**Product**
A driverless warehouse robot with a twin-beam lift. It drives under a loaded pallet, lifts it off its rack and carries it among people.

**Who needs it**
Mid-sized warehouses replacing forklift runs. We sell through dealers, who install and service it and fit other top units to the same base.

**Volume and price**
- 400 a year
- Premium product: uptime comes before price, but cost still counts

**Load and motion**
- 1250 kg on the lift, its centre up to 1.3 m above the floor and 100 mm off the middle sideways
- 60 mm of lift in 5 s or less
- 1.2 m/s laden, stopping within 1 m
- Turns on the spot within 1.8 m
- Keeps its grip where the floor differs by 5 mm between wheels
- 7 hours of mixed work on a charge
- No more than 420 kg unladen

**It must fit**
- Euro pallet, 1200 x 800 mm, entered from the short side: two openings 227 wide and 100 high, centres 372 apart
- Racks with 1000 mm between posts; 15 mm ledges hold the pallet's underside 410 mm above the floor
- Top units: four M12 screws on 380 x 1020 mm
- Floor charger: 48 V, 35 A, two sprung contacts 90 mm apart

**Safety**
- ISO 3691-4, with person detection and stops to PL d
- Sees people all round, 200 mm above the floor
- A stop button within reach from every side
- An empty lift coming down presses on a trapped hand with no more than 250 N

**Environment**
- Indoors, dusty, with wet patches and drips: IP52

**Service**
- Battery changed by one person without lifting gear
- Electronics reached with the lift in place

---

**What the pallet and rack leave me**

The rack fixes the heights. The pallet's underside stands at 410 mm and its openings end at 510. The ledges reach down to 395, so whatever passes under them must stay below that. I put the base's top at 322 mm, the lift's deck at 378 and two carrying strips at 382, or 383 with their anti-slip tape. The beams' tops lie at 468 lowered and 528 raised. They travel 42 mm before they touch the pallet, and then lift it 18 mm clear.

Once out of the rack, the robot lowers the pallet onto the strips. It travels lower that way, and the lift carries nothing. The openings then end at 483, 15 mm above the beams.

The beams are 162 wide on 380 mm centres, which leaves at least 28 mm a side in the openings.

**Six wheels under a load that quadruples the weight**

I reckon with 375 kg of robot, so 1625 kg laden. A stop within 1 m from 1.2 m/s needs 0.72 m/s²; I ramp at 1 m/s², which takes 0.72 m and 1.6 kN at the tyres.

To turn on the spot, the drive wheels stand at mid-length with casters at the corners. On rigid mounts, a hollow would lift the drive wheels. Springs could press them down, but at a friction of 0.4 they need 4.1 kN, and the empty robot weighs only 3.7 kN.

So each drive wheel shares a rocking arm, a bogie, with its front caster. The arm pivots 280 mm ahead of the axle and divides whatever load there is. The pivots carry about 10 kN laden and the drive wheels get about 4.4 kN of it, so the stop needs a friction of 0.37. The arm swings 3° each way between rubber buffers. A 5 mm difference over its 525 mm takes 0.55°.

The price is a forward tipping line at the pivots. Counting the load alone, 9.81 x 280 / 1200 = 2.3 m/s² lifts the rear, well above the ramp.

The rear casters are unsprung. On a twisted floor one of them can carry the whole rear load: 1547 x 280 / 810 = 535 kg, and about 725 kg in a reverse stop, or 745 on the spring brakes. I buy the 750 kg grade, which leaves next to nothing, so the sprung mounts asked for below must share this load between both casters.

Each arm has two 15 mm S355 cheeks, bored together after welding. A 30 mm pin runs in two lined bushes, 24 mm long. Even if one pivot carried all 10 kN, that would be 10 000 / (2 x 30 x 24) = 7 MPa.

**Turning the motor lengthwise**

Each motor gives 2.9 N m; through 25:1 at 90 % that is 65 N m, or 650 N at a 200 mm wheel. The pair's 1.3 kN covers about 240 N of rolling resistance and 0.6 m/s² of acceleration.

A straight gearmotor would be 120 + 235 = 355 mm long, but only 277 mm lie between its mounting face and the robot's middle. A bevel gearbox lets the motor lie lengthwise. The wheel hub runs in its own double-row bearing, so the gearbox shaft carries little but torque.

The 3.2 N m spring brakes alone give about 1.1 m/s², rolling resistance included. If the battery takes no charge, a laden stop returns up to 1625 x 1 x 1.2 = 1.95 kW. Two 2.7 ohm resistors at 57 V absorb 2.4 kW.

**Sixty millimetres of lift in 137 of height**

With the load 100 mm off centre, one beam carries 12.3 x 290 / 380 = 9.4 kN, 9.5 with its own weight. Between the base's top and the pads under the beam's top I have 137 mm.

The actuator is 350 mm between its eyes, so it can't stand upright. A scissor with 580 mm arms, starting 80 mm high, would need 9.5 / tan 7.9° = 68 kN. Bell cranks suit the space: the actuator lies lengthwise under the beam and pushes the front crank, and two tie bars pull the rear one. Rollers on 90 mm arms lift the beam as the cranks turn 42°.

Full load at the very bottom would be the worst case: 9.5 x 90 / 78 / 0.92 = 11.9 kN, from a 14 kN actuator. Towards the top the rollers' lever shortens to 67 mm and the force falls.

The beam is a folded 4 mm channel. Half its load at each end of the pallet gives 4.7 kN x 247 mm / 15 500 mm³ = 75 MPa, and all of it at the middle 9.4 kN x 145 mm / 15 500 mm³ = 88 MPa, which S235 takes easily. Two posts in bushed sleeves guide it and take the pallet's braking force.

The rod's eye is slotted for the full stroke, so the actuator can push but never pull. An empty beam comes down by its own 18 kg.

**Seeing out through a waist**

Two 275° safety scanners at opposite corners see all round. Their plane at 200 mm needs a clear slot, so the body has a waist from 180 to 216 mm, with its wall set back 50 mm. Two depth cameras look ahead, and eight small sensors watch the floor close to the rim.

**Making 400 a year**

The frame is mostly laser-cut S355 and S235. Tabs in slots locate the plates that carry the running gear, and dowel holes that must agree across the frame are reamed after welding. Castings would need patterns for every change. Covers are folded 1.5 mm steel; the two corners over the Wi-Fi aerials are polycarbonate, which lets the signal out.

Only small repeated pieces are moulded: rim corners, beam caps, lift corners and lenses. These need draft and even walls. The straight rims and lift rails are extruded.

The 10 mm top plate is aluminium, about 28 kg. In steel it would weigh 80 kg and take the robot past 420.

**Cables, assembly and service**

The 14 kg battery slides out to the left. Its lever locks it, presses it onto its plug and works the isolator. Computer and safety controller sit in drawers that pull out 200 mm below the lift, and their looms follow in rolling loops. The motors' power sockets lie 115 mm from the pivots, so a 3° swing moves them only 6 mm.

Under the belly, two copper pads 90 mm apart meet the charger; a diode keeps them dead away from it.

The frame is welded and coated first. Then come supply, drawers, bogies, looms, top plate and covers. Last, the lift's frame is bolted down with four M12 screws, and the lift is built up on it and plugged in. A dealer can exchange it for another unit once its beams and deck are off.

**Check against the brief**

- Load, 100 mm off centre: the actuator needs at most 11.9 of its 14 kN. Linkage and frame are to be tested under load. Sideways, counting the load alone and with the casters swung inward, 9.81 x (293 - 100) / 1300 = 1.5 m/s² lifts a side. A bend of 1 m radius at 1.2 m/s takes nearly that, so the drives must slow down for any under 2 m.
- Lift: met, 60 mm at 15 mm/s takes 4 s of the 5 allowed.
- Speed and stop: 1.2 m/s and 0.72 m by calculation, which leaves 0.23 s for scanners and controls to react; their response times have to be added up. The tyres' friction on wet patches isn't known; if it is below 0.37, they need a grippier tread. To be tested laden, dry and wet.
- Turning: met, 1.57 m, or 1.60 with the mode key in, against 1.8.
- Uneven floor: met lengthwise, missed on a twisted floor. There one drive wheel is lightened and can slip on a hard start. The rear casters need sprung mounts that take up the 5 mm; their stiffness has to be worked out empty and laden, as a tall load will sway more on them, and their sag takes some of the 18 mm by which the pallet clears the ledges.
- Run time: 1.63 kWh over 7 hours allows 233 W on average; to be tested. Electronics take 77 W before lights, brakes and contactors, and driving laden 240 x 1.2 / 0.9 = 320 W at the motors' shafts, so the buyer has yet to say how much of the shift that fills.
- Mass: my tally of 375 kg is inside 420. To be weighed.
- Pallet, rack and top units: met; the robot is 910 mm wide, about 916 with the key in, between posts 1000 apart.
- Charger: pads match; docking to be tested.
- ISO 3691-4 and PL d: to be tested, once PL d is worked out for each safety function to ISO 13849-1. The scanners cover all sides, and there are stop buttons at four corners and on the lift. Reach is met: the corner buttons sit 187 mm from the ends.
- Trapped hand: about 180 N from the beam plus a little from the cranks; to be tested.
- IP52: not yet met. Lip seals, hoods and roofs keep drips and spray out, but the seams of covers, drawer fronts and controls still need dust seals.
- Battery change: met, 14 kg and no lifting gear.
- Electronics: met for the lift's own controller. Under a closed deck it could be reached only with beams and deck off, so a sealed hatch, 208 x 190 mm, opens over it between the beams. It is 2 mm steel and lies flush: the blocks of the pallet's middle runner stand over the deck's stays, and the runner's board bridges the hatch. The base's electronics open from the sides and ends, but the computer comes out only as far as the front edge above it, so work on it is to be tested.
- Cost: not costed.

Three weak spots remain. A part-picked pallet with its weight over the pivots can lift the rear casters at about 1 m/s². A load set back from the middle can overload one rear caster in a reverse stop on a twisted floor. Both call for load cells over the pivots and the rear casters, so that the robot refuses to drive when the rear casters carry too small a share of the weight or too much load; the limits must also hold for the spring brakes, which stop a lighter load harder. The model below has none of the changes I ask for here and in the check, and all must be in before it is released. And a laden beam brings the load's full weight down on whatever is in the gap, so lowering depends on clear scanner fields. That holds by hand too, with the mode key in or out: held buttons would let an operator lower the load on someone else's hand. The lift's buttons therefore only ask for a move, and the contactors stay open until the fields are clear on every side and the operator has stepped back.

design.py (build123d, millimetres) builds the pieces and their assembly, and ends with product, the parts list, where each made piece names the folder of its shop programs. Part 1 of 5:

FILE: design.py
"""Heavy-load warehouse mobile robot with a twin-beam pallet lift. The front is -Y, the robot's left is +X.

Frame and cover pieces have their origin on the floor under them, so all share the heights named below.
"""
import math
from collections import defaultdict
from contextlib import contextmanager
from functools import cache

from build123d import *


# ---- Heights above the floor
CLEARANCE, SKIRT, SHELF, SOFFIT, RIM_Z, HEIGHT = 27, 40, 180, 216, 281, 322
TOP_T, FLOOR_T, PLATE_T, GIRDER_T, SEAT_T, DECK_FRAME_T = 10, 4, 5, 5, 12, 6
FRAME_TOP = HEIGHT - TOP_T
WEB_LOW, WEB_TOP = CLEARANCE + FLOOR_T, FRAME_TOP - DECK_FRAME_T

# ---- Plan of the body, as half sizes
CORNER_X, CORNER_Y, CORNER_R = 380, 600, 60
STEP, WAIST_DEPTH, WAIST_CHAMFER = 22, 50, 78
PANEL_X, PANEL_Y = CORNER_X + CORNER_R - STEP, CORNER_Y + CORNER_R - STEP
WAIST_X, WAIST_Y = PANEL_X - WAIST_DEPTH, PANEL_Y - WAIST_DEPTH
SEAM_X, SEAM_Y, SEAM = 228, 441, 1
COVER_T, COVER_R, COVER_TOP = 1.5, 2, 280
LOCK_Z, FRONT_LOCK_X, REAR_LOCK_X, SIDE_LOCK_Y = 198, 172, 200, 365
LID_TAB, LID_TAB_AT, VENT_D, VENT_Z, HATCH_GRIP, HATCH_GRIP_Y = 12, -75, 16, RIM_Z - 4, (26, 22, 3), 408
LID_SCREW_X, LID_SCREW_Y = 258, 474
PANEL_TOP, END_LUG, SIDE_LUG, LUG_W, COVER_FOOT, LOCK_SEAT, LOCK_SLOT, KEYHOLE = 314, 200, 410, 28, 24, 9, (4, 18), (11, 20)
STRIP_W, STRIP_IN, END_STRIP, SIDE_STRIP = 10, 25, 340, 760

# ---- Fittings of a corner, from the centre of its radius
LIGHT_W, LIGHT_H, LIGHT_Z, LIGHT_X, LIGHT_Y = 32, 54, 249.5, -97, -55
LENS_T, LENS_SCREW, LENS_DEPTH, LIGHT_BOARD = 2, 20, 10, (50, 48)
STOP_Y, STOP_Z, STOP_FACE, STOP_WINDOW = -112, 252, 44, 34
BUTTON_HOLE = 22.5  # IEC 60947-5-1
CORNER_SHELF_T, CORNER_SCREWS, CORNER_SHIFT = 4, [(-55, 49), (49, -88)], 18
CORNER_FLOOR = SOFFIT + COVER_T + CORNER_SHELF_T
SENSOR_AT, SENSOR_T, SENSOR_IN, SENSOR_SCREW, SENSOR_EYE, SENSOR_TILT = -75, 5, 19, 7, (4, -18), 30
SENSOR_SCREWS = [(SENSOR_AT + s * SENSOR_SCREW, CORNER_R - SENSOR_IN)[::turn] for s in (1, -1) for turn in (1, -1)]
CHAMFER_OUT = (CORNER_X + CORNER_Y - WAIST_X - WAIST_Y + WAIST_CHAMFER) / math.sqrt(2)
SCAN_BRACKET, SCAN_Z, SCAN_SCREWS, SCAN_WINDOW, SCAN_FOOT, SCAN_THREAD = (72, 80, 17), 266, (52, 52), (26, 50), 29, 10
SCAN_FEET = [(s * SCAN_FOOT, SCAN_BRACKET[2] / 2 - CHAMFER_OUT) for s in (1, -1)]
SCAN_HOLE = 106
REAR_AERIAL = (-58, 25)  # the two aerials stand in opposite corners, behind covers of painted polycarbonate
OPERATOR_FEET = [(-30, -34), (30, -34)]  # across and along the corner's diagonal

# ---- Top plate and rim
TOP_R, RIM_W, RIM_T, RIM_FLANGE, RIM_STEP_X, RIM_STEP_Y, RIM_GAP = 52, 23, 3, 22, 235, 420, 0.5
TOP_X, TOP_Y = CORNER_X + TOP_R - STEP, CORNER_Y + TOP_R - STEP
RIM_SCREW_IN, END_RIM_SCREWS, SIDE_RIM_SCREWS = 11, (-170, 170), (-350, 0, 350)
CORNER_RIM_SCREWS = [(-100, TOP_R - RIM_SCREW_IN), (TOP_R - RIM_SCREW_IN, -135)]
PAD, PAD_T, CORNER_PAD, END_PAD_Y, SIDE_PAD_X = (100, 135), 2, (720, 1144), 552, 345
HATCH, HATCH_T, HATCH_SEAT, HATCH_LEDGE, HATCH_SCREWS, GASKET_T = (144, 184), 3, 4, 11, (126, 166), 1.5
MOUNTS, MOUNT_CHAMFER, EYES, TOP_SCREW_GRID, TOP_SCREW_Y = (380, 1020), 18, (766, 984), (690, 984), 168
SOCKET_X, SOCKET_BODY, SOCKET_COLLAR, SOCKET_SCREW, SOCKET_TOP = 142, (14, 26), (24, 36), 23, HEIGHT + 5

# ---- Frame
WEB_X, WEB_END = SEAM_X - PLATE_T, WAIST_Y - GIRDER_T
BOX_W = WAIST_X - GIRDER_T - SEAM_X
BULKHEADS, OUTRIGGERS, CASTER_RIB_Y = (-331, 105, 339), (-331, -243, 222), 448
# Tabs in the webs' slots set every plate that carries the running gear.
TAB, TAB_REACH, TAB_PLAY = 20, 4, 0.2
BULKHEAD_TABS, OUTRIGGER_TAB, PIVOT_SEAT_TABS, CASTER_SEAT_TABS, WEB_TABS = (65, 288), 260, (-90, 90), (-100, 0), (-420, 420)
GUARD_T, GUARD_Y, BAY_FLOOR_Z, BAY_FLOOR_X, GUARD_SEAL = 2, BULKHEADS[1], 37.5, 400, (12, 132)
SEAT_Z, RELIEF_Z, STAY_T, STAY_LOW, STAY_TOP = 186, 250, 10, 44, SHELF - 7
# Hoods over the gearmotors and roofs over the casters keep the wheels' wells apart from the electrics.
WELL_X, WELL_ENDS, HOOD_T, ROOF_Z = 106, (-318, 80), 1.5, 204
STAY_PLAY = 1.5  # a front roof's notch goes over the welded skirt stay, and seam sealer closes it
ENTRY_AT, ENTRY_WINDOW, ENTRY_LAND, ENTRY_T = (140, 155), (48, 34), 8, 4  # places on a hood's rear wall read (x, z)
ENTRY_CABLES = {"motor": (12, 10.3), "encoder": (-3, 5.5), "speed": (-15, 5.5)}  # place from the window's middle, diameter
SOUND_PORT, SOUND_PORT_D = (-165, 140), 60
ENTRY_BAR, DRAWER_SEAL, SOFFIT_GASKET_T = (99, 141), (10, 10.5), 3
LOOM_D, LOOM_X, LOOM_Y, LOOM_Z = 8, 195, 440, 236
LOOM_WINDOW, WINDOW_R, END_WINDOWS, BAY_WINDOWS = (100, 66), 15, [(-508, 245), (508, 245)], [(165, 217), (285, 217)]
CROSS_BARS = [(-LOOM_Y, LOOM_Z), (LOOM_Y, LOOM_Z), ENTRY_BAR, (200, 172), (232, 140)]

# ---- Running gear
WHEEL_D, WHEEL_W, TRACK, RATIO = 200, 50, 670, 25
AXLE_Z = WHEEL_D / 2
CASTER_X, FRONT_CASTER, REAR_CASTER, CASTER_H, CASTER_D, TRAIL = 325, -525, 562, 125, 100, 32
CASTER_PLATE, CASTER_HOLES = (130, 105, 6), (105, 80)
# The pivots are the frame's forward tipping line. Under 1250 kg centred 1.3 m high the rear casters stay down to 2.7 m/s2,
# and to 2.1 with it 1.2 m high and 100 forward; the drives ramp a stop at 1 m/s2, and the spring brakes alone give 1.1.
# As on any robot with front bogies, a part-picked pallet must have its centre of mass well behind them.
PIVOT_Y, PIVOT_D, BOGIE_SWING = -280, 30, 3
PLAY, PRESS, BEARING_FIT, DOWEL_FIT = 0.04, 0.05, 0.01, 0.012  # on the diameter: running pins, pressed bushes, k5 and K7 seats, m6 dowels
CHEEK_T, CHEEK_GAP, CHEEK_LOW, CHEEK_TOP, CHEEK_NOSE, PAD_END = 15, 65, 55, 160, -420, -320
CHEEK_X = CASTER_X - CHEEK_GAP / 2 - CHEEK_T
BLOCK_W, BLOCK_L, BLOCK_SCREWS, BLOCK_THREAD = 60, 70, (36, 46), 22
BLOCK_DOWEL, BLOCK_DOWELS = (8, 24), [(0, -26), (0, 26)]  # ISO 8734
FRONT_BUFFER, REAR_BUFFER = (40, 8, (-46, -90)), (20, 6, (-(CHEEK_GAP + CHEEK_T) / 2, 100))  # diameter and height, stud, place from the pivot
KEEPER_T, KEEPER_UP, KEEPER_SCREW, KEEPER_GROOVE = 4, 26, 16, 24
BEARING_BORE, BEARING_D, BEARING_W, BEARING_START = 45, 85, 30.2, 10  # 3209
CIRCLIP_T, CIRCLIP_GROOVE = 3, (88.5, 3.15)  # DIN 472
HOUSING_D, HOUSING_FLANGE, GEAR_PILOT, GEAR_SCREWS, GEARBOX = 100, 148, 6, (90, 90), 120
SHAFT_D, KEY_W, KEY_TOP = 25, 8, 15.8  # DIN 6885
HUB_FACE, HUB_PILOT, WHEEL_WEB, WHEEL_PCD, RING_T = 60, 50, 10, 76, 6
MOTOR_W, MOTOR_L, BRAKE_L, ENCODER_L = 100, 150, 50, 35

# ---- Battery, drawers and electrics
# The pack has 2.5 of play a side; coat and folding take 1.5 of it at most.
BATTERY, BATTERY_Y, BATTERY_END, BATTERY_PLAY, TRAY_T, TRAY_TOP = (546, 204, 76), 225, 376, 2.5, 3, 100
TRAY_W, TRAY_Z = BATTERY[1] + 2 * (BATTERY_PLAY + TRAY_T), BAY_FLOOR_Z + GUARD_T
BATTERY_STOP_X, BATTERY_STOP_T, BATTERY_Z = BATTERY_END - BATTERY[0], 8, TRAY_Z + TRAY_T + BATTERY[2] / 2
BATTERY_STOP_TABS = (-70, 70)
# The socket floats, and sits off the pack's middle, so that a pack upside down stops short and the lever can't close.
BATTERY_PLUG, PLUG_OFFSET, PLUG_LEAD, PLUG_FLOAT, BATTERY_SCREW = (60, 30), 20, 2, (3, 1), 46
PLUG_END_PLAY = 0.3  # under the sleeves' heads, so that the socket's nylon flange still slides when it has swollen
# A coned rubber pad on the lever rides up the pack's edge and presses it home; its stud is set 3 either way to the welded frame, and locked.
LEVER_GAP, THRUST_RADIUS, THRUST_D, THRUST_H, THRUST_RUBBER, THRUST_STUD, THRUST_SQUEEZE = 10, 50, 14, 7, 5, 20, 0.6
LEVER_X, LEVER_Y, LEVER_L, LEVER_W, LEVER_T, QUADRANT_T = BATTERY_END + LEVER_GAP, 360, 95, 20, 5, 8
# The lever turns the isolator's shaft, and its short arm carries the lock pin; its settings are run, off and pack free.
ARM_ANGLE, ARM_L, PIN_RADIUS, LEVER_SETTINGS, PIN_PULL = 60, 62, 32, (0, 30, 90), 5
ISOLATOR, ISOLATOR_SHAFT, ISOLATOR_FLATS, ISOLATOR_SCREWS, ISOLATOR_CLAMPS = (48, 48, 55), 10, 7, [(0, -17), (0, 17)], [(-12, -46), (12, -46)]
STOP_ANGLE = (ARM_ANGLE + 180 - LEVER_SETTINGS[-1]) / 2
STOP_RADIUS = (LEVER_W / 2 + 5) / math.sin(math.radians(STOP_ANGLE - ARM_ANGLE))
CHARGE_X, CHARGE_Y, CHARGE_PAD, CHARGE_SCREW = 45, -260, (40, 100, 6), 30
CARRIER, CARRIER_SCREWS, PAD_SLEEVE, PAD_SLEEVE_L = (200, 120, 8), (176, 96), 10, 10
DRAWER_T, DRAWER_W, DRAWER_IN, DRAWER_OUT, DRAWER_TOP, DRAWER_TRAVEL = 5, 420, 360, 632, 122, 200
LOOP_X, LOOP_Y, TONGUE_W, TONGUE_TOP = 90, 325, 20, 127
DRAWER_Z = SKIRT + COVER_T + DRAWER_T
SLIDE_Z, SLIDE_L, SLIDE_SCREWS, RUNNER_SCREWS = 92, 250, (455, 560), (420, 590)
# The left slide locates a drawer. Its right wall floats 3 either way on two spacers, so folding, welding and coat can't pinch the slides.
DRAWER_FLOAT, SPACER_D, SPACER_PLAY, SPACER_FLANGE = 3, 8, 0.4, (12, 2)
SPACER_L = DRAWER_T + 2 * DRAWER_FLOAT + SPACER_FLANGE[1]
COVER_SCREW_X, COVER_SCREW_Y, GRIP_IN, GRIP_H = 150, 622, 32, 11
BOARD_T, BOARD_HOLE, STANDOFF = 1.6, 3.2, 10
POWER_BOARD, POWER_AT, POWER_SCREWS = (180, 130), (338, 109), (168, 118)  # places on the power panel read (y, z)
POWER_PANEL_SCREWS, POWER_PANEL_LUG = [(436, 52), (436, 115)], (170, TRAY_Z + WAIST_DEPTH - STRIP_IN)
IO_BOARD, IO_AT, IO_SCREWS = (150, 110), (-5, 500), (138, 98)
POWER_PLUGS = {"J1": (-44, -28), "J2": (-44, -5), "J3": (-84, 30), "J4": (16, -52), "J5": (38, -52), "J6": (-68, -28), "J7": (68, -28),
               "J8": (58, 48), "J9": (-58, 48), "J10": (20, 54), "J11": (-16, 1), "J12": (62, -56), "J13": (76, 48), "J14": (-76, 48)}
POWER_FUSES = [(46, 34), (-46, 34), (20, 34), (-16, -16), (-17, -46.5), (-17, -55)]
# Sockets of the interface board: use, place, net of each pin. A0 to A5 and B0 to B5 are the two channels of the stop loop.
IO_PLUGS = {"J1": ("supply", (-56, 38), "+24V +24V REMOTE GND GND -"),
            **{f"J{n + 1}": ("corner", place, f"+5V_{n} GND LED{n} NEAR{2 * n - 1} NEAR{2 * n} A{n - 1} A{n} B{n - 1} B{n} -")
               for n, place in enumerate(((50, -43), (54, -22), (-52, -22), (-48, -43)), 1)},
            "J6": ("computer", (-24, -43), "+24V_PC GND CANH CANL"), "J7": ("safety", (56, 18), "+24V_SAFE GND A0 B0 A5 B5 RESUME KEY RELEASE -"),
            "J8": ("operator", (48, 40), "+24V_SAFE GND RESUME KEY RELEASE POWER HALT -"), "J9": ("lift", (-22, -22), "+24V_LIFT GND CANH CANL A4 A5 B4 B5"),
            "J10": ("left drive", (24, -43), "+24V_LEFT GND CANH CANL"), "J11": ("power bay", (2, -34), "+24V_RIGHT GND CANH CANL GND CANH CANL DOCK")}
CONTACTORS_AT, CONTACTOR_X, CONTACTOR_H, CONTACTOR_POLE, CONTACTOR_SCREW, LINK_T = (180, 80), 34, 50, 12, 27, 2
# Cased units: size, place on their tray, spacing of the four feet
COMPUTER = (200, 110, 60), (0, -418), (214, 80)
ROUTER = (70, 110, 35), (160, -430), (50, 124)
SPEAKER = (70, 70, 34), (-160, -430), (50, 84)
SAFETY = (110, 100, 45), (140, 500), (90, 114)
CONVERTER = (90, 150, 36), (-150, 460), (70, 164)
CONTROLLER = (56, 110, 60), (0, 176), (30, 124)
LIFT_CONTROLLER = (176, 110, 36), (0, -385), (190, 80)
CONTROLLER_Z = 150
RESISTOR = (26, 65, 24), (100, 262), (37, 35)  # on the outrigger over its controller

# ---- Camera recess
RECESS_W, RECESS_LOW, RECESS_DEPTH, INSERT_T = 208, 64, 37, 3
INSERT_TOP = SHELF - COVER_T - 0.2  # the cover slides over it
POCKET = [(0, 86), (30, 68, 25), (68, 68, 22), (98, SHELF + 5), (0, SHELF + 5)]
CAMERA, CAMERA_SCREW, CAMERA_BOSS = (90, 25, 25), 22.5, 19
CAMERA_PLANE = Plane.XZ.rotated((-10, 0, 0)).rotated((0, 14, 0))
CAMERA_AT, CAMERA_TOE, RIDGE_DEPTH, RIDGE_ANGLE = (70, 15, 125), 28, 4, 23
INSERT_SCREW_X, INSERT_SCREW_IN, CAMERA_BRACKET_T = 20, 50, 2

# ---- Lift, outside
LIFT_X, LIFT_Y, DECK_Z, DECK_T, DECK_Y, NOSE_Z, NOSE_X, NOSE_T = 415, 630, 378, 3, 603, 363, 400, 3
RAIL_IN, RAIL_SHOULDER, RAIL_FOOT, RAIL_FOOT_T = 345, 374, 327, 4.5
BRIGHT_W, BRIGHT_T, BRIGHT_X, BRIGHT_Y, BRIGHT_SCREWS = 30, 4, 360, DECK_Y + 4, (-570, -190, 190, 570)
RAIL_SCREWS, NOSE_SCREW_X, NOSE_SCREW_Z = (-460, -160, 160, 460), 385, (335, 351)
TREAD, NOSE_PLATE = (25, 1040, 1), (22, 32, 1.5)
LIFT_HATCH, LIFT_HATCH_Y, LIFT_HATCH_T, LIFT_LEDGE, LIFT_HATCH_SCREWS = (208, 190), -370, 2, (5, 12), (176, 178)
BEAM_X, BEAM_W, BEAM_H, BEAM_T, BEAM_TOP, BEAM_Y, BEAM_R = 190, 162, 86, 4, 468, 578, 5
CAP_L, CAP_TAPER, CAP_DROP, CAP_T, CAP_SCREW = 32, 13, 4, 3, 40
PANEL_Z, LIFT_BUTTONS, BLANK_X, SERVICE_AT = 343, (60, 94), -150, (178, 351)
LIFT_LAMPS = [(-231, 348), (-210, 337), (-189, 348)]

# ---- Lift, inside
STROKE, LIFT_T, CHANNEL_T, CHANNEL_W, CHANNEL_Y, CHANNEL_TOP = 60, 4, 3, 140, 562, 456
LIFT_FLOOR = HEIGHT + LIFT_T
CHANNEL_FLOOR = LIFT_FLOOR + CHANNEL_T
CRANKS, CRANK_Z, ROLLER_ARM, DRIVE_ARM, CRANK_T, CRANK_GAP = (-210, 370), 435, 90, 84, 10, 43
CRANK_SWING = math.degrees(math.asin(STROKE / ROLLER_ARM))
DRIVE_PIN = (DRIVE_ARM * math.sin(math.radians(CRANK_SWING / 2)), -DRIVE_ARM * math.cos(math.radians(CRANK_SWING / 2)))
PIN_D, PIN_BUSH, CRANK_HUB_D, CRANK_HUB_L, CLIP_GROOVE, CLIP_T = 17, 19, 30, 131, 12, 1.3
ROLLER_D, ROLLER_W, TIE_T, TIE_X = 40, 21, 6, 32
SHOE_W, SHOE_H, SHOE_BACK, SHOE_TOE, SHOE_SCREWS, SHOE_THREAD = 40, 55, -50, 60, (-32, 52), 10
SHOE_MIDDLE, BEAM_PAD_T, GUIDE_PAD_T, CHANNEL_FLAT = (SHOE_BACK + SHOE_TOE) / 2, 5, 8, CHANNEL_W - 4 * CHANNEL_T
ANCHOR_Y, ANCHOR_Z, ANCHOR_W, ANCHOR_H, ANCHOR_PAD_T, EYE_W = 170, 366, 50, 46, 10, 24
ANCHOR_SCREWS = [(x, y) for x in (-15, 15) for y in (34, 52)]
ACTUATOR_RUN, ACTUATOR_FALL = ANCHOR_Y - CRANKS[0] - DRIVE_PIN[0], ANCHOR_Z - CRANK_Z - DRIVE_PIN[1]
ACTUATOR_L, ACTUATOR_TILT = math.hypot(ACTUATOR_RUN, ACTUATOR_FALL), math.degrees(math.atan2(ACTUATOR_FALL, ACTUATOR_RUN))
POST_Y, POST_D, POST_PLAY, POST_HEAD, POST_L, SLEEVE_H, SLEEVE_SCREWS, STOP_D, STOP_T = 450, 20, 0.3, 44, 113, 112, (40, 36), 28, 6
POST_SPIGOT, POST_SCREWS, GUIDE_WINDOW = 16, (24, 24), (66, 48)
SLEEVE_DOWEL, SLEEVE_DOWELS = (5, 20), [(-26, 0), (26, 0)]  # ISO 8734; too long to drop out onto the top plate
DECK_STAY, STAY_Y, DRIP_SEAL = (6, 22), (-520, -230, -50, 50, 230, 520), (10, 8)
SWITCH_GAP, PAYLOAD = 3, 1250

BOTH = (1, -1)
CLEAR = {3: 3.4, 4: 4.5, 5: 5.5, 6: 6.6, 8: 9, 10: 11, 12: 13.5}
SUB = Mode.SUBTRACT


# ======== Sketch and feature helpers
def grid(size, at=(0, 0)):
    """The four corners of a hole pattern."""
    return [(at[0] + a * size[0] / 2, at[1] + b * size[1] / 2) for a in BOTH for b in BOTH]


def posts(size, at=(0, 0)):
    """Three rows of three supports under a board."""
    return [(at[0] + a * size[0] / 2, at[1] + b * size[1] / 2) for a in (1, 0, -1) for b in (1, 0, -1)]


def ring_of(count, diameter):
    return [(diameter / 2 * math.cos(k * math.tau / count), diameter / 2 * math.sin(k * math.tau / count)) for k in range(count)]


def polar(radius, angle):
    return radius * math.cos(math.radians(angle)), radius * math.sin(math.radians(angle))


def slanted(points):
    """From places across and along a corner's diagonal to x and y."""
    return [((v + u) / math.sqrt(2), (v - u) / math.sqrt(2)) for u, v in points]


def shape(*points):
    """A flat face through corners (u, v) or rounded corners (u, v, radius)."""
    spots, runs, edges = [Vector(*p[:2]) for p in points], [], []
    for k, (point, here) in enumerate(zip(points, spots)):
        if len(point) < 3 or not point[2]:
            runs.append([here])
            continue
        back, on = (spots[k - 1] - here).normalized(), (spots[(k + 1) % len(spots)] - here).normalized()
        half, r = math.radians(back.get_angle(on)) / 2, point[2]
        leg = r / math.tan(half)
        runs.append([here + back * leg, here + (back + on).normalized() * (r / math.sin(half) - r), here + on * leg])
    for run, following in zip(runs, runs[1:] + runs[:1]):
        if len(run) == 3:
            edges.append(Edge.make_three_point_arc(*run))
        if (following[0] - run[-1]).length > 1e-6:
            edges.append(Edge.make_line(run[-1], following[0]))
    face = Face(Wire(edges))
    return face if face.normal_at().Z > 0 else -face


def rect(u0, u1, v0, v1, r=0):
    return shape((u0, v0, r), (u1, v0, r), (u1, v1, r), (u0, v1, r))


def centred(size, at=(0, 0), r=0):
    return rect(at[0] - size[0] / 2, at[0] + size[0] / 2, at[1] - size[1] / 2, at[1] + size[1] / 2, r)


def quartered(*points):
    """A face that is symmetric both ways, from its corners in the first quadrant."""
    half = [*points, *[(-p[0], *p[1:]) for p in reversed(points)]]
    return shape(*half, *[(p[0], -p[1], *p[2:]) for p in reversed(half)])


def hexagon(flats):
    return shape(*ring_of(6, flats / math.cos(math.pi / 6)))


def tabbed(outline, places):
    """A plate's outline with tabs on its edges that meet a web."""
    return outline + [centred((2 * TAB_REACH, TAB), place) for place in places]


def folded(points, t, r):
    """Section of folded sheet that lies left of a path; r is the inner radius where a corner names none."""
    spots = [Vector(*p[:2]) for p in points]
    ways = [(b - a).normalized() for a, b in zip(spots, spots[1:])]
    near, far = [], []
    for point, here, come, go in zip(points, spots, ways[:1] + ways, ways + ways[-1:]):
        across = here + Vector(0, 0, 1).cross(come + go) * (t / (1 + come.dot(go)))
        inner, turn = point[2] if len(point) > 2 else r, come.cross(go).Z
        radii = (0, 0) if abs(turn) < 1e-6 else (inner + t, inner) if turn > 0 else (inner, inner + t)
        near.append((here.X, here.Y, radii[0]))
        far.append((across.X, across.Y, radii[1]))
    return shape(*near, *reversed(far))


ALONG_X, ALONG_Z = Plane.YZ, Plane.XY
ALONG_Y = Plane.XZ  # its sketches read (x, z), and lengths count along +Y


def pad(plane, sketch, start, end, mode=Mode.ADD):
    """Extrudes a sketch between two coordinates along the plane's axis."""
    if plane is ALONG_Y:
        start, end = -end, -start
    extrude(plane.offset(start) * sketch, end - start, dir=plane.z_dir, mode=mode)


def cut(plane, sketch, start, end):
    pad(plane, sketch, start, end, SUB)


def discs(d, points=((0, 0),)):
    return Sketch([Pos(*p) * Face(Wire.make_circle(d / 2)) for p in points])


def drill(plane, d, points, start, end):
    cut(plane, discs(d, points), start, end)


def countersink(thread, points, z, depth, mouth=None):
    """Seats for ISO 10642 heads, or chamfers to a mouth's diameter, in a face that looks up."""
    with Locations(*[(*p, z) for p in points]):
        CounterSinkHole(CLEAR[thread] / 2, (mouth or 2.24 * thread) / 2, depth, 90)


def turned(*profile):
    """Revolves a profile of (radius, z) about Z."""
    revolve(Plane.XZ * shape(*profile), Axis.Z)


def plate(outline, t, windows=(), holes=()):
    """A flat piece: outline, windows, and holes as (diameter, places)."""
    with BuildPart() as piece:
        with BuildSketch():
            add(outline)
            for window in windows:
                add(window, mode=SUB)
            for d, places in holes:
                with Locations(*places):
                    Circle(d / 2, mode=SUB)
        extrude(amount=t)
    return piece.part


def mirrored(part):
    with BuildPart() as piece:
        add(part)
        mirror(about=Plane.YZ, mode=Mode.REPLACE)
    return piece.part


PADS = [*grid(CORNER_PAD), (0, 0), *[(0, s * END_PAD_Y) for s in BOTH], *[(s * SIDE_PAD_X, 0) for s in BOTH]]
TOP_SCREWS = [*grid(TOP_SCREW_GRID), *[(0, s * TOP_SCREW_Y) for s in BOTH]]
RIM_SCREWS = [*[(x, s * (TOP_Y - RIM_SCREW_IN)) for s in BOTH for x in END_RIM_SCREWS],
              *[(s * (TOP_X - RIM_SCREW_IN), y) for s in BOTH for y in SIDE_RIM_SCREWS],
              *[p for x, y in CORNER_RIM_SCREWS for p in grid((2 * (CORNER_X + x), 2 * (CORNER_Y + y)))]]
CONTACTOR_FEET = (2 * CONTACTOR_X, 2 * CONTACTOR_SCREW)
CHARGE_SCREWS = grid((2 * CHARGE_X, 2 * CHARGE_SCREW))


def feet(unit):
    return grid(unit[2], unit[1])


# ======== Welded frame
@cache
def make_floor():
    """Belly plate, waisted between the gearmotors, with windows for the charging pads."""
    edge, (front, back) = SEAM_X, WELL_ENDS
    side = [(edge, -WEB_END), (edge, front), (WELL_X, front, 20), (WELL_X, back, 20), (edge, back), (edge, WEB_END)]
    outline = shape(*side, *[(-p[0], *p[1:]) for p in reversed(side)])
    windows = [centred((CHARGE_PAD[0] + 16, CHARGE_PAD[1] + 10), (s * CHARGE_X, CHARGE_Y), 5) for s in BOTH]
    windows += [centred((2 * PLATE_T + TAB_PLAY, TAB + TAB_PLAY), (s * edge, y)) for s in BOTH for y in WEB_TABS]
    windows += [centred((BATTERY_STOP_T + TAB_PLAY, TAB + TAB_PLAY), (BATTERY_STOP_X - BATTERY_STOP_T / 2, BATTERY_Y + y)) for y in BATTERY_STOP_TABS]
    return plate(outline, FLOOR_T, windows, [(4, grid(CARRIER_SCREWS, (0, CHARGE_Y)))])


@cache
def make_web():
    """Long member, arched over the gearmotor, with a window for the battery's tray."""
    (front, back), over = WELL_ENDS, BATTERY_Z + BATTERY[2] / 2 + BATTERY_PLAY
    far, near = (BATTERY_Y + s * (TRAY_W / 2 + 1.5) for s in BOTH)
    outline = shape((-WEB_END, WEB_LOW), (front, WEB_LOW), (front, 178, 15), (-120, 178), (back, SEAT_Z, 15), (back, WEB_LOW),
                    (WEB_END, WEB_LOW), (WEB_END, WEB_TOP), (-WEB_END, WEB_TOP))
    outline += [centred((TAB, 2 * TAB_REACH), (y, z)) for y in WEB_TABS for z in (WEB_LOW, WEB_TOP)]
    walls = [*[(y, z) for y in BULKHEADS for z in BULKHEAD_TABS], (OUTRIGGERS[1], BULKHEAD_TABS[1]), *[(y, OUTRIGGER_TAB) for y in OUTRIGGERS]]
    seats = [*[(PIVOT_Y + y, SEAT_Z) for y in PIVOT_SEAT_TABS], *[(REAR_CASTER + y, CASTER_H) for y in CASTER_SEAT_TABS]]
    windows = [centred(LOOM_WINDOW, place, WINDOW_R) for place in END_WINDOWS + BAY_WINDOWS]
    windows += [shape((near, TRAY_Z, 2), (far, TRAY_Z, 2), (far, over, 4), (near, over, 4))]
    windows += [centred((56, 56), (y, RELIEF_Z), 20) for y in (-380, 400)]
    windows += [centred((PLATE_T + TAB_PLAY, TAB + TAB_PLAY), (y + PLATE_T / 2, z)) for y, z in walls]
    windows += [centred((TAB + TAB_PLAY, SEAT_T + TAB_PLAY), (y, z + SEAT_T / 2)) for y, z in seats]
    slides = [(s * y, SLIDE_Z) for s in BOTH for y in SLIDE_SCREWS]
    controller = [(y, CONTROLLER_Z + z) for z, y in feet(CONTROLLER)]
    return plate(outline, PLATE_T, windows, [(CLEAR[5] + 0.5, slides), (4, controller), (5, POWER_PANEL_SCREWS)])


@cache
def make_bulkhead():
    outline = tabbed(rect(-WEB_X, WEB_X, WEB_LOW, WEB_TOP), [(s * WEB_X, z) for s in BOTH for z in BULKHEAD_TABS])
    return plate(outline, PLATE_T, [rect(-212, 212, TRAY_TOP, 280, 12)])


@cache
def make_cross_beam():
    """Ties the webs together over the gearmotors, where the bogies load them."""
    windows = [centred((300, 60), (0, RELIEF_Z - 4), 20), *[centred((48, 56), (s * 191, LOOM_Z + LOOM_D), 16) for s in BOTH]]
    return plate(tabbed(rect(-WEB_X, WEB_X, SEAT_Z, WEB_TOP), [(s * WEB_X, BULKHEAD_TABS[1]) for s in BOTH]), PLATE_T, windows)


@cache
def make_end_beam():
    keyholes = [centred(KEYHOLE, (s * x, LOCK_Z), 2) for s in BOTH for x in (FRONT_LOCK_X, REAR_LOCK_X)]
    return plate(rect(-SEAM_X, SEAM_X, SHELF, WEB_TOP), GIRDER_T, [centred((170, 50), (0, 255), 15), *keyholes])


@cache
def make_side_girder():
    """Folded wall behind the waist; its chamfers stay out of the scanners' sight, and the drive wheel passes its arch."""
    path = [(SEAM_X, -WAIST_Y), (WAIST_X - WAIST_CHAMFER, -WAIST_Y), (WAIST_X, WAIST_CHAMFER - WAIST_Y)]
    path += [(x, -y) for x, y in reversed(path)]
    side = (WAIST_X - GIRDER_T, WAIST_X)
    with BuildPart() as girder:
        pad(ALONG_Z, folded(path, GIRDER_T, 6), SHELF, WEB_TOP)
        drill(ALONG_X, 5, [(s * y, LOCK_Z) for s in BOTH for y in (SIDE_LOCK_Y, LID_SCREW_Y)], *side)
        drill(ALONG_X, WHEEL_D + 12, [(0, AXLE_Z)], *side)
        for s in BOTH:
            end = sorted((s * WEB_END, s * WAIST_Y))
            drill(ALONG_Y, 5, [(LID_SCREW_X, LOCK_Z)], *end)
            cut(ALONG_Y, rect(238, 270, 232, 292, 8), *end)
            cut(ALONG_X, centred((70, 60), (s * 460, 262), 8), *side)
            slant = Plane((CORNER_X, s * CORNER_Y, SCAN_Z - 10), x_dir=(-s, 1, 0), z_dir=(1, s, 0))
            cut(slant, centred((36, 68), r=8), -CHAMFER_OUT - GIRDER_T - 1, 1 - CHAMFER_OUT)
    return girder.part


def outrigger(*holes):
    return plate(tabbed(rect(0, BOX_W, SEAT_Z + SEAT_T, WEB_TOP), [(0, OUTRIGGER_TAB)]), PLATE_T, holes=holes)


@cache
def make_outrigger():
    return outrigger()


@cache
def make_bay_outrigger():
    """Carries a brake resistor, and takes its heat."""
    return outrigger((4, feet(RESISTOR)))


@cache
def make_pivot_seat():
    """Carries the bogie's block and both buffers; its origin lies over the pivot, and its dowel holes set the wheel's toe."""
    inner, outer = SEAM_X - CASTER_X, SEAM_X + BOX_W - CASTER_X
    outline = shape((inner, -118), (-24, -118, 8), (-24, -62, 8), (outer, -62), (outer, 62), (-24, 62, 8), (-24, 118, 8), (inner, 118))
    holes = [(CLEAR[10], grid(BLOCK_SCREWS)), (BLOCK_DOWEL[0], BLOCK_DOWELS), *[(stud, [place]) for _, stud, place in (FRONT_BUFFER, REAR_BUFFER)]]
    return plate(tabbed(outline, [(inner, y) for y in PIVOT_SEAT_TABS]), SEAT_T, holes=holes)


@cache
def make_caster_seat():
    inner, outer, front, back = SEAM_X - CASTER_X, CASTER_PLATE[0] / 2 + 3, CASTER_RIB_Y - 8 - REAR_CASTER, CASTER_PLATE[1] / 2 + 3
    outline = shape((inner, front), (outer, front, 10), (outer, back, 10), (-outer, back, 10), (inner, WEB_END - REAR_CASTER))
    return plate(tabbed(outline, [(inner, y) for y in CASTER_SEAT_TABS]), SEAT_T, [rect(-70, 35, front + 22, -back - 2, 12)], [(10, grid(CASTER_HOLES))])


@cache
def make_caster_rib():
    """Its toe reaches under the girder, and closes the side bay toward the caster."""
    low, toe = CASTER_H + SEAT_T, BAY_FLOOR_X - SEAM_X
    return plate(shape((0, low), (toe, low), (toe, STAY_TOP, 3), (BOX_W, STAY_TOP, 3), (BOX_W, 226), (0, 226)), PLATE_T)


@cache
def make_caster_gusset():
    """Stands on the seat, and leads the caster's load straight up into the girder's chamfer."""
    return plate(rect(-48, 48, CASTER_H + SEAT_T, SHELF), GIRDER_T)


@cache
def make_skirt_stay():
    """Hangs from the girder, clear of the bogie, and backs the seam of hatch and corner against a kick."""
    inner, outer, top = WAIST_X - GIRDER_T, PANEL_X - COVER_T, STAY_TOP
    return plate(shape((inner - 20, top - 16, 12), (outer - 18, top - 16, 4), (outer - 18, STAY_LOW, 8), (outer, STAY_LOW), (outer, top, 4),
                       (inner, top), (inner, 226), (inner - 20, 226, 8)), STAY_T)


@cache
def make_wheel_guard():
    """Walls the side bay off from the drive wheel's spray, out to a foam strip in the hatch."""
    foot, girder, hatch = PANEL_X - COVER_FOOT - 1, WAIST_X - GIRDER_T, PANEL_X - COVER_T - GASKET_T
    return plate(shape((SEAM_X, BAY_FLOOR_Z), (foot, BAY_FLOOR_Z), (foot, SKIRT + 3), (hatch, SKIRT + 3), (hatch, SHELF - 3), (girder, SHELF - 3),
                       (girder, WEB_TOP), (SEAM_X, WEB_TOP)), GUARD_T)


@cache
def make_bay_floor():
    """Closes a side bay below and toward the rear caster; the hatch's foot laps over its edge."""
    half = (BAY_FLOOR_X - SEAM_X) / 2
    with BuildPart() as floor:
        pad(ALONG_X, folded([(GUARD_Y + GUARD_T, BAY_FLOOR_Z), (CASTER_RIB_Y, BAY_FLOOR_Z), (CASTER_RIB_Y, CASTER_H)], GUARD_T, GUARD_T), -half, half)
    return floor.part


@cache
def make_motor_hood():
    """Stands round the floor's opening and meets the web, so the sealed gearmotor swings outside the robot's dry room."""
    (front, back), wall, bend, gap = WELL_ENDS, WELL_X - HOOD_T, HOOD_T + COVER_R, 0.3
    with BuildPart() as hood:
        pad(ALONG_Z, folded([(WEB_X, back + HOOD_T), (wall, back + HOOD_T), (wall, front - HOOD_T), (WEB_X, front - HOOD_T)], HOOD_T, COVER_R),
            WEB_LOW, SEAT_Z - bend - 1)
        pad(ALONG_Y, folded([(WEB_X, SEAT_Z), (wall, SEAT_Z), (wall, SEAT_Z - bend - 2)], HOOD_T, COVER_R), front + COVER_R + 1, back - COVER_R - 1)
        pad(ALONG_Z, rect(wall + bend + 1, WEB_X, front + gap, back - gap), SEAT_Z - HOOD_T, SEAT_Z)
        for y in (front - HOOD_T, back):
            pad(ALONG_Y, rect(wall + bend + 1, WEB_X, WEB_LOW, SEAT_Z - HOOD_T), y, y + HOOD_T)
        cut(ALONG_Y, centred(ENTRY_WINDOW, ENTRY_AT, 6), back, back + HOOD_T)
    return hood.part


@cache
def make_opposite_motor_hood():
    """The speaker sounds through a port in its front wall."""
    blank = mirrored(make_motor_hood())
    with BuildPart() as hood:
        add(blank)
        drill(ALONG_Y, SOUND_PORT_D, [SOUND_PORT], WELL_ENDS[0] - HOOD_T, WELL_ENDS[0])
    return hood.part


@cache
def make_cable_seal():
    """It is slit, to go over a drive's three cables once their plugs have passed the hood's window."""
    size = [v + 2 * ENTRY_LAND for v in ENTRY_WINDOW]
    slits = [rect(x - 0.3, x + 0.3, -size[1] / 2, 0) for x, _ in ENTRY_CABLES.values()]
    return plate(centred(size, r=4), ENTRY_T, slits, [(d, [(x, 0)]) for x, d in ENTRY_CABLES.values()])


def caster_roof(start, *windows):
    """Lies between web and girder, from a cross wall out to the end beam."""
    side, corner = WAIST_X - GIRDER_T, WAIST_CHAMFER - GIRDER_T * (2 - math.sqrt(2))
    return plate(shape((SEAM_X, start), (side, start), (side, WEB_END - corner, 6), (side - corner, WEB_END, 6), (SEAM_X, WEB_END)), HOOD_T, windows)


@cache
def make_front_roof():
    return caster_roof(-OUTRIGGERS[0], centred((40 + STAY_PLAY, STAY_T + STAY_PLAY), (WAIST_X - GIRDER_T, SEAM_Y)))


@cache
def make_rear_roof():
    return caster_roof(CASTER_RIB_Y + PLATE_T)


@cache
def make_end_stay():
    """Lengthens a web to the seam of end cover and corner, and walls the drawer off from the caster."""
    reach, half = PANEL_Y - COVER_T - WEB_END, (STAY_TOP - STAY_LOW) / 2
    with BuildPart() as stay:
        pad(ALONG_Z, folded([(26, reach), (-GUARD_T, reach), (-GUARD_T, 0)], GUARD_T, GUARD_T), -half, half)
    return stay.part


@cache
def make_panel_lug():
    return plate(shape((-LUG_W / 2, -WAIST_DEPTH), (LUG_W / 2, -WAIST_DEPTH), (LUG_W / 2, -12, 5), (-LUG_W / 2, -12, 5)), PLATE_T, holes=[(4, [(0, -STRIP_IN)])])


@cache
def make_deck_frame():
    outline = quartered((WAIST_X, WAIST_Y - WAIST_CHAMFER, 11), (WAIST_X - WAIST_CHAMFER, WAIST_Y, 11))
    bay = [(212, 115, 15), (212, 478, 15), (-212, 478, 15), (-212, 115, 15), (-18, 115, 10), (-18, 188, 15), (18, 188, 15), (18, 115, 10)]
    windows = [shape(*[(x, s * y, r) for x, y, r in bay]) for s in BOTH] + [centred((200, 170), r=20)]
    windows += [rect(s * 240, s * 354, *ends, 15) for s in BOTH for ends in ((-465, OUTRIGGERS[0] - 5), (OUTRIGGERS[0] + 10, GUARD_Y - 10), (GUARD_Y + 10, 465))]
    windows += [centred((120, 64), at, 15) for at in grid((180, 1068))]
    windows += [centred((SOCKET_BODY[0] + 1, SOCKET_BODY[1] + 1), (s * SOCKET_X, 0), 1) for s in BOTH]
    windows += [centred((PLATE_T + 1, TAB + TAB_PLAY), (s * (WEB_X + PLATE_T / 2), y)) for s in BOTH for y in WEB_TABS]
    return plate(outline, DECK_FRAME_T, windows, [(6, TOP_SCREWS), (CLEAR[12], grid(MOUNTS)), (3, grid((2 * SOCKET_X, 2 * SOCKET_SCREW)))])


@cache
def make_mount_boss():
    """Ties a top module's M12 screw into the web."""
    return plate(centred((2 * WEB_X - MOUNTS[0], 44)), SEAT_T, holes=[(12, [(0, 0)])])


def corner_shelf(*holes, windows=()):
    inside, wx, wy = CORNER_R - COVER_T - 2.5, WAIST_X - CORNER_X, WAIST_Y - CORNER_Y
    sx, sy = SEAM_X + 4 + CORNER_SHIFT - CORNER_X, SEAM_Y + 4 - CORNER_Y
    outline = shape((sx, wy), (wx - WAIST_CHAMFER, wy), (wx, wy - WAIST_CHAMFER), (wx, sy), (inside - STEP, sy), (inside, sy + STEP),
                    (inside, inside, inside), (sx + STEP, inside), (sx, inside - STEP))
    return plate(outline, CORNER_SHELF_T, windows, [(4, CORNER_SCREWS), *holes])


@cache
def make_corner_shelf():
    return corner_shelf((4, slanted(OPERATOR_FEET)), (5, [REAR_AERIAL]))


@cache
def make_scanner_shelf():
    """Forked, so that the scanner comes out under the rim."""
    mouth = Rot(0, 0, -45) * rect(-SCAN_HOLE / 2, SCAN_HOLE / 2, SCAN_BRACKET[2] - CHAMFER_OUT - 1, 2 * CORNER_R, 12)
    return corner_shelf((CLEAR[5], slanted(SCAN_FEET)), windows=[mouth])


@cache
def make_stop_bracket():
    return plate(shape((-17, CORNER_FLOOR), (17, CORNER_FLOOR), (17, RIM_Z, 3), (-17, RIM_Z, 3)), CORNER_SHELF_T,
                 holes=[(BUTTON_HOLE, [(0, STOP_Z)])])


@cache
def make_battery_tray():
    """It lies on the bay's floor and in the web's window, and its tab in the stop."""
    half = TRAY_W / 2
    with BuildPart() as tray:
        pad(ALONG_X, folded([(-half, TRAY_TOP), (-half, TRAY_Z), (half, TRAY_Z), (half, TRAY_TOP)], TRAY_T, TRAY_T), BATTERY_STOP_X, LEVER_X)
        cut(ALONG_Z, rect(BATTERY_STOP_X + 30, LEVER_X - 40, -70, 70, 30), TRAY_Z, TRAY_Z + TRAY_T)
        pad(ALONG_Z, centred((2 * TAB_REACH, TAB), (BATTERY_STOP_X, 0)), TRAY_Z, TRAY_Z + TRAY_T)
    return tray.part


@cache
def make_battery_stop():
    """Two tabs set it in the floor; its origin is the pack's axis."""
    low, sill = WEB_LOW - BATTERY_Z, TRAY_Z - BATTERY_Z
    outline = rect(-TRAY_W / 2, TRAY_W / 2, low, TRAY_TOP - BATTERY_Z + 8) + [centred((TAB, 2 * TAB_REACH), (y, low)) for y in BATTERY_STOP_TABS]
    windows = [centred([v + 2 * play for v, play in zip(BATTERY_PLUG, PLUG_FLOAT)], (PLUG_OFFSET, 0), 3),
               centred((TAB + TAB_PLAY, BATTERY_STOP_T), (0, sill + BATTERY_STOP_T / 2))]
    return plate(outline, BATTERY_STOP_T, windows, [(6, [(PLUG_OFFSET + s * BATTERY_SCREW, 0) for s in BOTH])])


@cache
def make_lever_bracket():
    """Quadrant with a hole for each setting of the lever; the isolator hangs behind it."""
    root = BATTERY_Y + TRAY_W / 2 - LEVER_Y
    with BuildPart() as bracket:
        pad(ALONG_Z, shape((root, -28), (42, -28, 8), (42, 66, 8), (3, 66, 3), (13, 40, 6), (-6, 40, 20), (root, 28)), 0, QUADRANT_T)
        drill(ALONG_Z, ISOLATOR_SHAFT + 1, [(0, 0)], 0, QUADRANT_T)
        drill(ALONG_Z, 6, [polar(STOP_RADIUS, STOP_ANGLE)], 0, QUADRANT_T)
        drill(ALONG_Z, 6.5, [polar(PIN_RADIUS, ARM_ANGLE - a) for a in LEVER_SETTINGS], 0, QUADRANT_T)
        countersink(4, ISOLATOR_SCREWS, QUADRANT_T, QUADRANT_T)
    return bracket.part


def shaft_end(play=0):
    """The isolator's shaft where it has two flats."""
    return discs(ISOLATOR_SHAFT + play) & centred((2 * ISOLATOR_SHAFT, ISOLATOR_FLATS + play))


@cache
def make_battery_lever():
    """Lies across the pack's end at run and at off."""
    half, elbow = LEVER_W / 2, LEVER_W / 2 * math.tan(math.radians(ARM_ANGLE / 2))
    tip = [Vector(ARM_L, s * half).rotate(Axis.Z, ARM_ANGLE) for s in (-1, 1)]
    outline = shape((-LEVER_L, -half, 8), (elbow, -half, 10), *[(p.X, p.Y, 4) for p in tip], (-elbow, half, 30), (-LEVER_L, half, 8))
    return plate(outline, LEVER_T, [shaft_end(0.1)], [(10, [polar(PIN_RADIUS, ARM_ANGLE)]), (6, [(-THRUST_RADIUS, 0)])])


def loom_bar(length):
    with BuildPart() as bar:
        Cylinder(LOOM_D / 2, length)
    return bar.part


@cache
def make_cross_bar():
    return loom_bar(2 * WEB_X)


@cache
def make_loom_bar():
    return loom_bar(2 * LOOM_Y + 20)


# ======== Bogie and wheel hub
def cheek_outline(*tail):
    """Side view: the nose reaches under the caster pad."""
    return shape((CHEEK_NOSE, CASTER_H), (CHEEK_NOSE, CASTER_H - 25, 8), (PAD_END, CHEEK_LOW, 40), *tail,
                 (PAD_END, CHEEK_TOP, 8), (PAD_END, CASTER_H))


@cache
def make_inner_cheek():
    end, low = HOUSING_FLANGE / 2, 2 * AXLE_Z - CHEEK_TOP
    outline = cheek_outline((-110, CHEEK_LOW, 40), (-70, low, 40), (end, low, 20), (end, CHEEK_TOP, 20))
    return plate(outline, CHEEK_T, holes=[(PIVOT_D, [(PIVOT_Y, AXLE_Z)]), (HOUSING_D, [(0, AXLE_Z)]), (CLEAR[10], grid(GEAR_SCREWS, (0, AXLE_Z)))])


KEEPER_SCREWS = [(PIVOT_Y + s * KEEPER_SCREW, AXLE_Z + KEEPER_UP) for s in BOTH]


@cache
def make_outer_cheek():
    outline = cheek_outline((PIVOT_Y + 42, CHEEK_LOW, 35), (PIVOT_Y + 42, CHEEK_TOP - 15, 20))
    return plate(outline, CHEEK_T, holes=[(PIVOT_D, [(PIVOT_Y, AXLE_Z)]), (6, KEEPER_SCREWS)])


@cache
def make_bogie_web():
    return plate(rect(-CHEEK_GAP / 2, CHEEK_GAP / 2, CHEEK_LOW + 18, CASTER_H), SEAT_T)


@cache
def make_caster_pad():
    half, front, back = CASTER_PLATE[0] / 2 + 3, -CASTER_PLATE[1] / 2 - 3, PAD_END - FRONT_CASTER
    return plate(rect(-half, half, front, back, 10), CHEEK_T, [rect(-24, 24, front + 30, back - 30, 20)], [(10, grid(CASTER_HOLES))])


@cache
def make_pivot_block():
    half, top = BLOCK_L / 2, SEAT_Z - AXLE_Z
    with BuildPart() as block:
        pad(ALONG_X, rect(-half, half, -half, top), -BLOCK_W / 2, BLOCK_W / 2)
        drill(ALONG_X, PIVOT_D + 4, [(0, 0)], -BLOCK_W / 2, BLOCK_W / 2)
        chamfer(block.edges().filter_by(GeomType.CIRCLE), 0.5)
        drill(ALONG_Z, 10, grid(BLOCK_SCREWS), top - BLOCK_THREAD, top)
        drill(ALONG_Z, BLOCK_DOWEL[0], BLOCK_DOWELS, top - BLOCK_DOWEL[1] / 2 - 2, top)
    return block.part


PIVOT_GRIP = CHEEK_GAP + 2 * CHEEK_T


@cache
def make_pivot_pin():
    r, root, far = (PIVOT_D - PLAY) / 2, KEEPER_GROOVE / 2, PIVOT_GRIP + KEEPER_T + 0.2
    with BuildPart() as pin:
        turned((0, 0), (r - 1, 0), (r, 1), (r, PIVOT_GRIP - 0.2), (root, PIVOT_GRIP - 0.2), (root, far), (r, far),
               (r, far + 4), (r - 1, far + 5), (0, far + 5))
    return pin.part


@cache
def make_keeper():
    return plate(rect(-27, 27, KEEPER_GROOVE / 2 + 0.3, KEEPER_UP + 11, 3), KEEPER_T, holes=[(CLEAR[6], [(s * KEEPER_SCREW, KEEPER_UP) for s in BOTH])])


# Pieces on the wheel's axis count z from the inner face of the inner cheek.
BEARING_END = BEARING_START + BEARING_W
HOUSING_END, HUB_START, HUB_END, HUB_FLANGE_T = BEARING_END + 4, -3, HUB_FACE + WHEEL_WEB - 1, 14
RELIEF_D, RELIEF_ENDS = BEARING_BORE - 2.4, (BEARING_START - 2, BEARING_START + 2)  # the thread runs out under the inner ring, so the nut clamps it

@cache
def make_bearing_housing():
    """Shoulder and circlip hold the outer ring; the gearbox's pilot only centres in the bore."""
    r, seat, flange, end = HOUSING_D / 2, (BEARING_D - BEARING_FIT) / 2, HOUSING_FLANGE / 2, HOUSING_END
    pilot, groove, lip = r - PLAY / 2, CIRCLIP_GROOVE[0] / 2, BEARING_START - CIRCLIP_GROOVE[1]
    with BuildPart() as housing:
        turned((seat + 1, 1), (pilot - 1, 1), (pilot, 2), (pilot, CHEEK_T), (flange, CHEEK_T), (flange, CHEEK_T + 10), (r, CHEEK_T + 10),
               (r, end - 1), (r - 1, end), (seat - 4, end), (seat - 4, BEARING_END), (seat, BEARING_END),
               (seat, BEARING_START), (groove, BEARING_START), (groove, lip), (seat, lip), (seat, 2))
        drill(ALONG_Z, CLEAR[10], grid(GEAR_SCREWS), CHEEK_T, CHEEK_T + 10)
    return housing.part


@cache
def make_wheel_hub():
    """M45 x 1.5 for the lock nut, bearing seat, flange and wheel pilot."""
    bore, seat, pilot, back = SHAFT_D / 2, BEARING_BORE / 2, (HUB_PILOT - PLAY) / 2, HUB_FACE - HUB_FLANGE_T
    near, far = RELIEF_ENDS
    with BuildPart() as hub:
        turned((bore + 0.5, HUB_START), (seat - 1, HUB_START), (seat, HUB_START + 1), (seat, near), (RELIEF_D / 2, near),
               (RELIEF_D / 2, far), (seat + BEARING_FIT / 2, far), (seat + BEARING_FIT / 2, BEARING_END),
               (seat + 4, BEARING_END), (seat + 4, back), (48, back),
               (48, HUB_FACE), (pilot, HUB_FACE), (pilot, HUB_END - 1), (pilot - 1, HUB_END), (bore, HUB_END), (bore, HUB_START + 0.5))
        drill(ALONG_Z, 8, ring_of(6, WHEEL_PCD), back, HUB_FACE)
        cut(ALONG_Z, rect(0, KEY_TOP, -KEY_W / 2, KEY_W / 2), HUB_START, HUB_END)
    return hub.part


@cache
def make_wheel_ring():
    return plate(discs(HOUSING_D), RING_T, holes=[(30, [(0, 0)]), (CLEAR[8], ring_of(6, WHEEL_PCD))])


# ======== Top plate and rim
@cache
def make_top_plate():
    edge_x, edge_y = TOP_X + STEP, TOP_Y + STEP
    with BuildPart() as top:
        pad(ALONG_Z, quartered((TOP_X, RIM_STEP_Y), (edge_x, RIM_STEP_Y + STEP), (edge_x, edge_y, TOP_R),
                               (RIM_STEP_X + STEP, edge_y), (RIM_STEP_X, TOP_Y)), 0, TOP_T)
        for s in BOTH:
            at = (s * BEAM_X, 0)
            cut(ALONG_Z, centred([v + 1 for v in HATCH], at, 6.5), TOP_T - HATCH_SEAT, TOP_T)
            cut(ALONG_Z, centred([v - 2 * HATCH_LEDGE for v in HATCH], at, 20), 0, TOP_T)
            drill(ALONG_Z, 3, grid(HATCH_SCREWS, at), 0, TOP_T)
        countersink(6, TOP_SCREWS, TOP_T, TOP_T)
        countersink(12, grid(MOUNTS), TOP_T, TOP_T, MOUNT_CHAMFER)
        drill(ALONG_Z, 10, grid(EYES), 0, TOP_T)
        drill(ALONG_Z, 4, RIM_SCREWS, 0, 6)
        drill(ALONG_Z, 3, [p for x, y in SENSOR_SCREWS for p in grid((2 * (CORNER_X + x), 2 * (CORNER_Y + y)))], 0, 6)
    return top.part


@cache
def make_deck_pad():
    return plate(centred(PAD, r=12), PAD_T)


@cache
def make_deck_hatch():
    with BuildPart() as hatch:
        pad(ALONG_Z, centred(HATCH, r=6), 0, HATCH_T)
        countersink(3, grid(HATCH_SCREWS), HATCH_T, HATCH_T)
        cut(ALONG_Z, centred([v + 1 for v in SOCKET_BODY], (SOCKET_X - BEAM_X, 0), 1), 0, HATCH_T)  # way for the lift's plug
    return hatch.part


@cache
def make_hatch_gasket():
    return plate(centred(HATCH, r=6), GASKET_T, [centred([v - 2 * HATCH_LEDGE for v in HATCH], r=20)], [(4, grid(HATCH_SCREWS))])


@cache
def make_socket_gasket():
    return plate(centred(SOCKET_COLLAR, r=3), GASKET_T, [centred(SOCKET_BODY, r=1)])


@cache
def make_guard_gasket():
    return plate(centred(GUARD_SEAL, r=2), GASKET_T)


@cache
def make_soffit_gasket():
    """It is stuck on an end panel's soffit, and fills the room that the corner cover needs to slide off its shelf."""
    shelf, wall, face = CORNER_SHIFT + 4, SEAM / 2 - WAIST_DEPTH, -COVER_T - SEAM / 2
    return plate(shape((-13, wall), (shelf, wall), (shelf, -4), (shelf + STEP + 1, STEP - 3), (STEP + 1.5, STEP - 3), (2.5, face), (-13, face)), SOFFIT_GASKET_T)


# Rim section as (distance out from the top plate's edge, height), with 1 degree of draft.
RIM_UNDER = FRAME_TOP - RIM_T
RIM_OUTSIDE = [(3.2, RIM_UNDER), (-RIM_FLANGE, RIM_UNDER), (-RIM_FLANGE, FRAME_TOP), (0.2, FRAME_TOP), (0.4, HEIGHT), (6, HEIGHT, 8),
               (RIM_W - 0.6, HEIGHT - 8, 9), (RIM_W, RIM_Z)]
RIM_INSIDE = [(RIM_W - RIM_T, RIM_Z), (RIM_W - RIM_T - 0.6, HEIGHT - 10, 6), (5.3, HEIGHT - RIM_T), (3.4, HEIGHT - RIM_T)]
RIM_LEGS = (CORNER_X - RIM_STEP_X - STEP, CORNER_Y - RIM_STEP_Y - STEP)


def round_the_corner(section, short=0):
    """A rim section led round a corner and mitred at both steps."""
    face = Plane.XZ * Pos(TOP_R, 0) * shape(*section)
    lean = math.sqrt(2) * math.tan(math.radians(1))
    with BuildPart() as body:
        revolve(face, Axis.Z, 90)
        extrude(face, RIM_LEGS[1] + 60, dir=(0, -1, 0))
        extrude(Rot(0, 0, 90) * face, RIM_LEGS[0] + 60, dir=(-1, 0, 0))
        split(bisect_by=Plane((-RIM_LEGS[0], TOP_R, RIM_Z), z_dir=(1, -1, -lean)).offset(short))
        split(bisect_by=Plane((TOP_R, -RIM_LEGS[1], RIM_Z), z_dir=(-1, 1, -lean)).offset(short))
    return body.part


@cache
def make_rim_corner():
    whole = round_the_corner([*RIM_OUTSIDE, (4, RIM_Z)])
    room = round_the_corner([(RIM_W - RIM_T, RIM_Z - 1), *RIM_INSIDE, RIM_OUTSIDE[0], (2, RIM_Z - 1)], RIM_T)
    with BuildPart() as rim:
        add(whole)
        add(room, mode=SUB)
        drill(ALONG_Z, CLEAR[4], CORNER_RIM_SCREWS, RIM_UNDER, FRAME_TOP)
        drill(ALONG_Z, CLEAR[3], SENSOR_SCREWS, RIM_UNDER, FRAME_TOP)
    return rim.part


@cache
def make_scanner_rim_corner():
    return mirrored(make_rim_corner())


def rim_length(half, screws):
    with BuildPart() as rim:
        pad(ALONG_X, shape(*RIM_OUTSIDE, *RIM_INSIDE), -half - 30, half + 30)
        for s in BOTH:
            split(bisect_by=Plane((s * (half - RIM_GAP), 0, 0), z_dir=(-s, 1, 0)))
        drill(ALONG_Z, CLEAR[4], [(x, -RIM_SCREW_IN) for x in screws], RIM_UNDER, FRAME_TOP)
    return rim.part


@cache
def make_end_rim():
    return rim_length(RIM_STEP_X, END_RIM_SCREWS)


@cache
def make_side_rim():
    return rim_length(RIM_STEP_Y, SIDE_RIM_SCREWS)


# ======== Covers: the straight ones look along +Y, with their outer face at y = 0
WAIST_FACE = COVER_T - WAIST_DEPTH


def lower_cover(half, lock, hole, grip=False):
    foot = [(-GRIP_IN, SKIRT - GRIP_H), (-GRIP_IN, SKIRT)] if grip else [(-COVER_FOOT, SKIRT)]  # fingers pull the rear drawer by this lip
    with BuildPart() as cover:
        pad(ALONG_X, folded([*foot, (0, SKIRT), (0, SHELF), (WAIST_FACE, SHELF), (WAIST_FACE, SOFFIT - 4)], COVER_T, COVER_R),
            SEAM - half, half - SEAM)
        for s in BOTH:
            cut(ALONG_Y, Pos(s * lock, LOCK_Z) * hole, -WAIST_DEPTH, WAIST_FACE)
    return cover.part


@cache
def make_side_hatch():
    return lower_cover(SEAM_Y, SIDE_LOCK_Y, discs(6))


def end_cover(lock, recess):
    blank = lower_cover(SEAM_X, lock, discs(LOCK_SEAT) + centred(LOCK_SLOT, r=0.5), grip=not recess)
    with BuildPart() as cover:
        add(blank)
        drill(ALONG_Z, CLEAR[5], [(s * COVER_SCREW_X, COVER_SCREW_Y - PANEL_Y) for s in BOTH], SKIRT, SKIRT + COVER_T)
        if recess:
            cut(ALONG_Y, rect(-RECESS_W / 2, RECESS_W / 2, RECESS_LOW, SHELF + 5, 2), -RECESS_DEPTH, 1)
    return cover.part


@cache
def make_front_cover():
    return end_cover(FRONT_LOCK_X, True)


@cache
def make_rear_cover():
    return end_cover(REAR_LOCK_X, False)
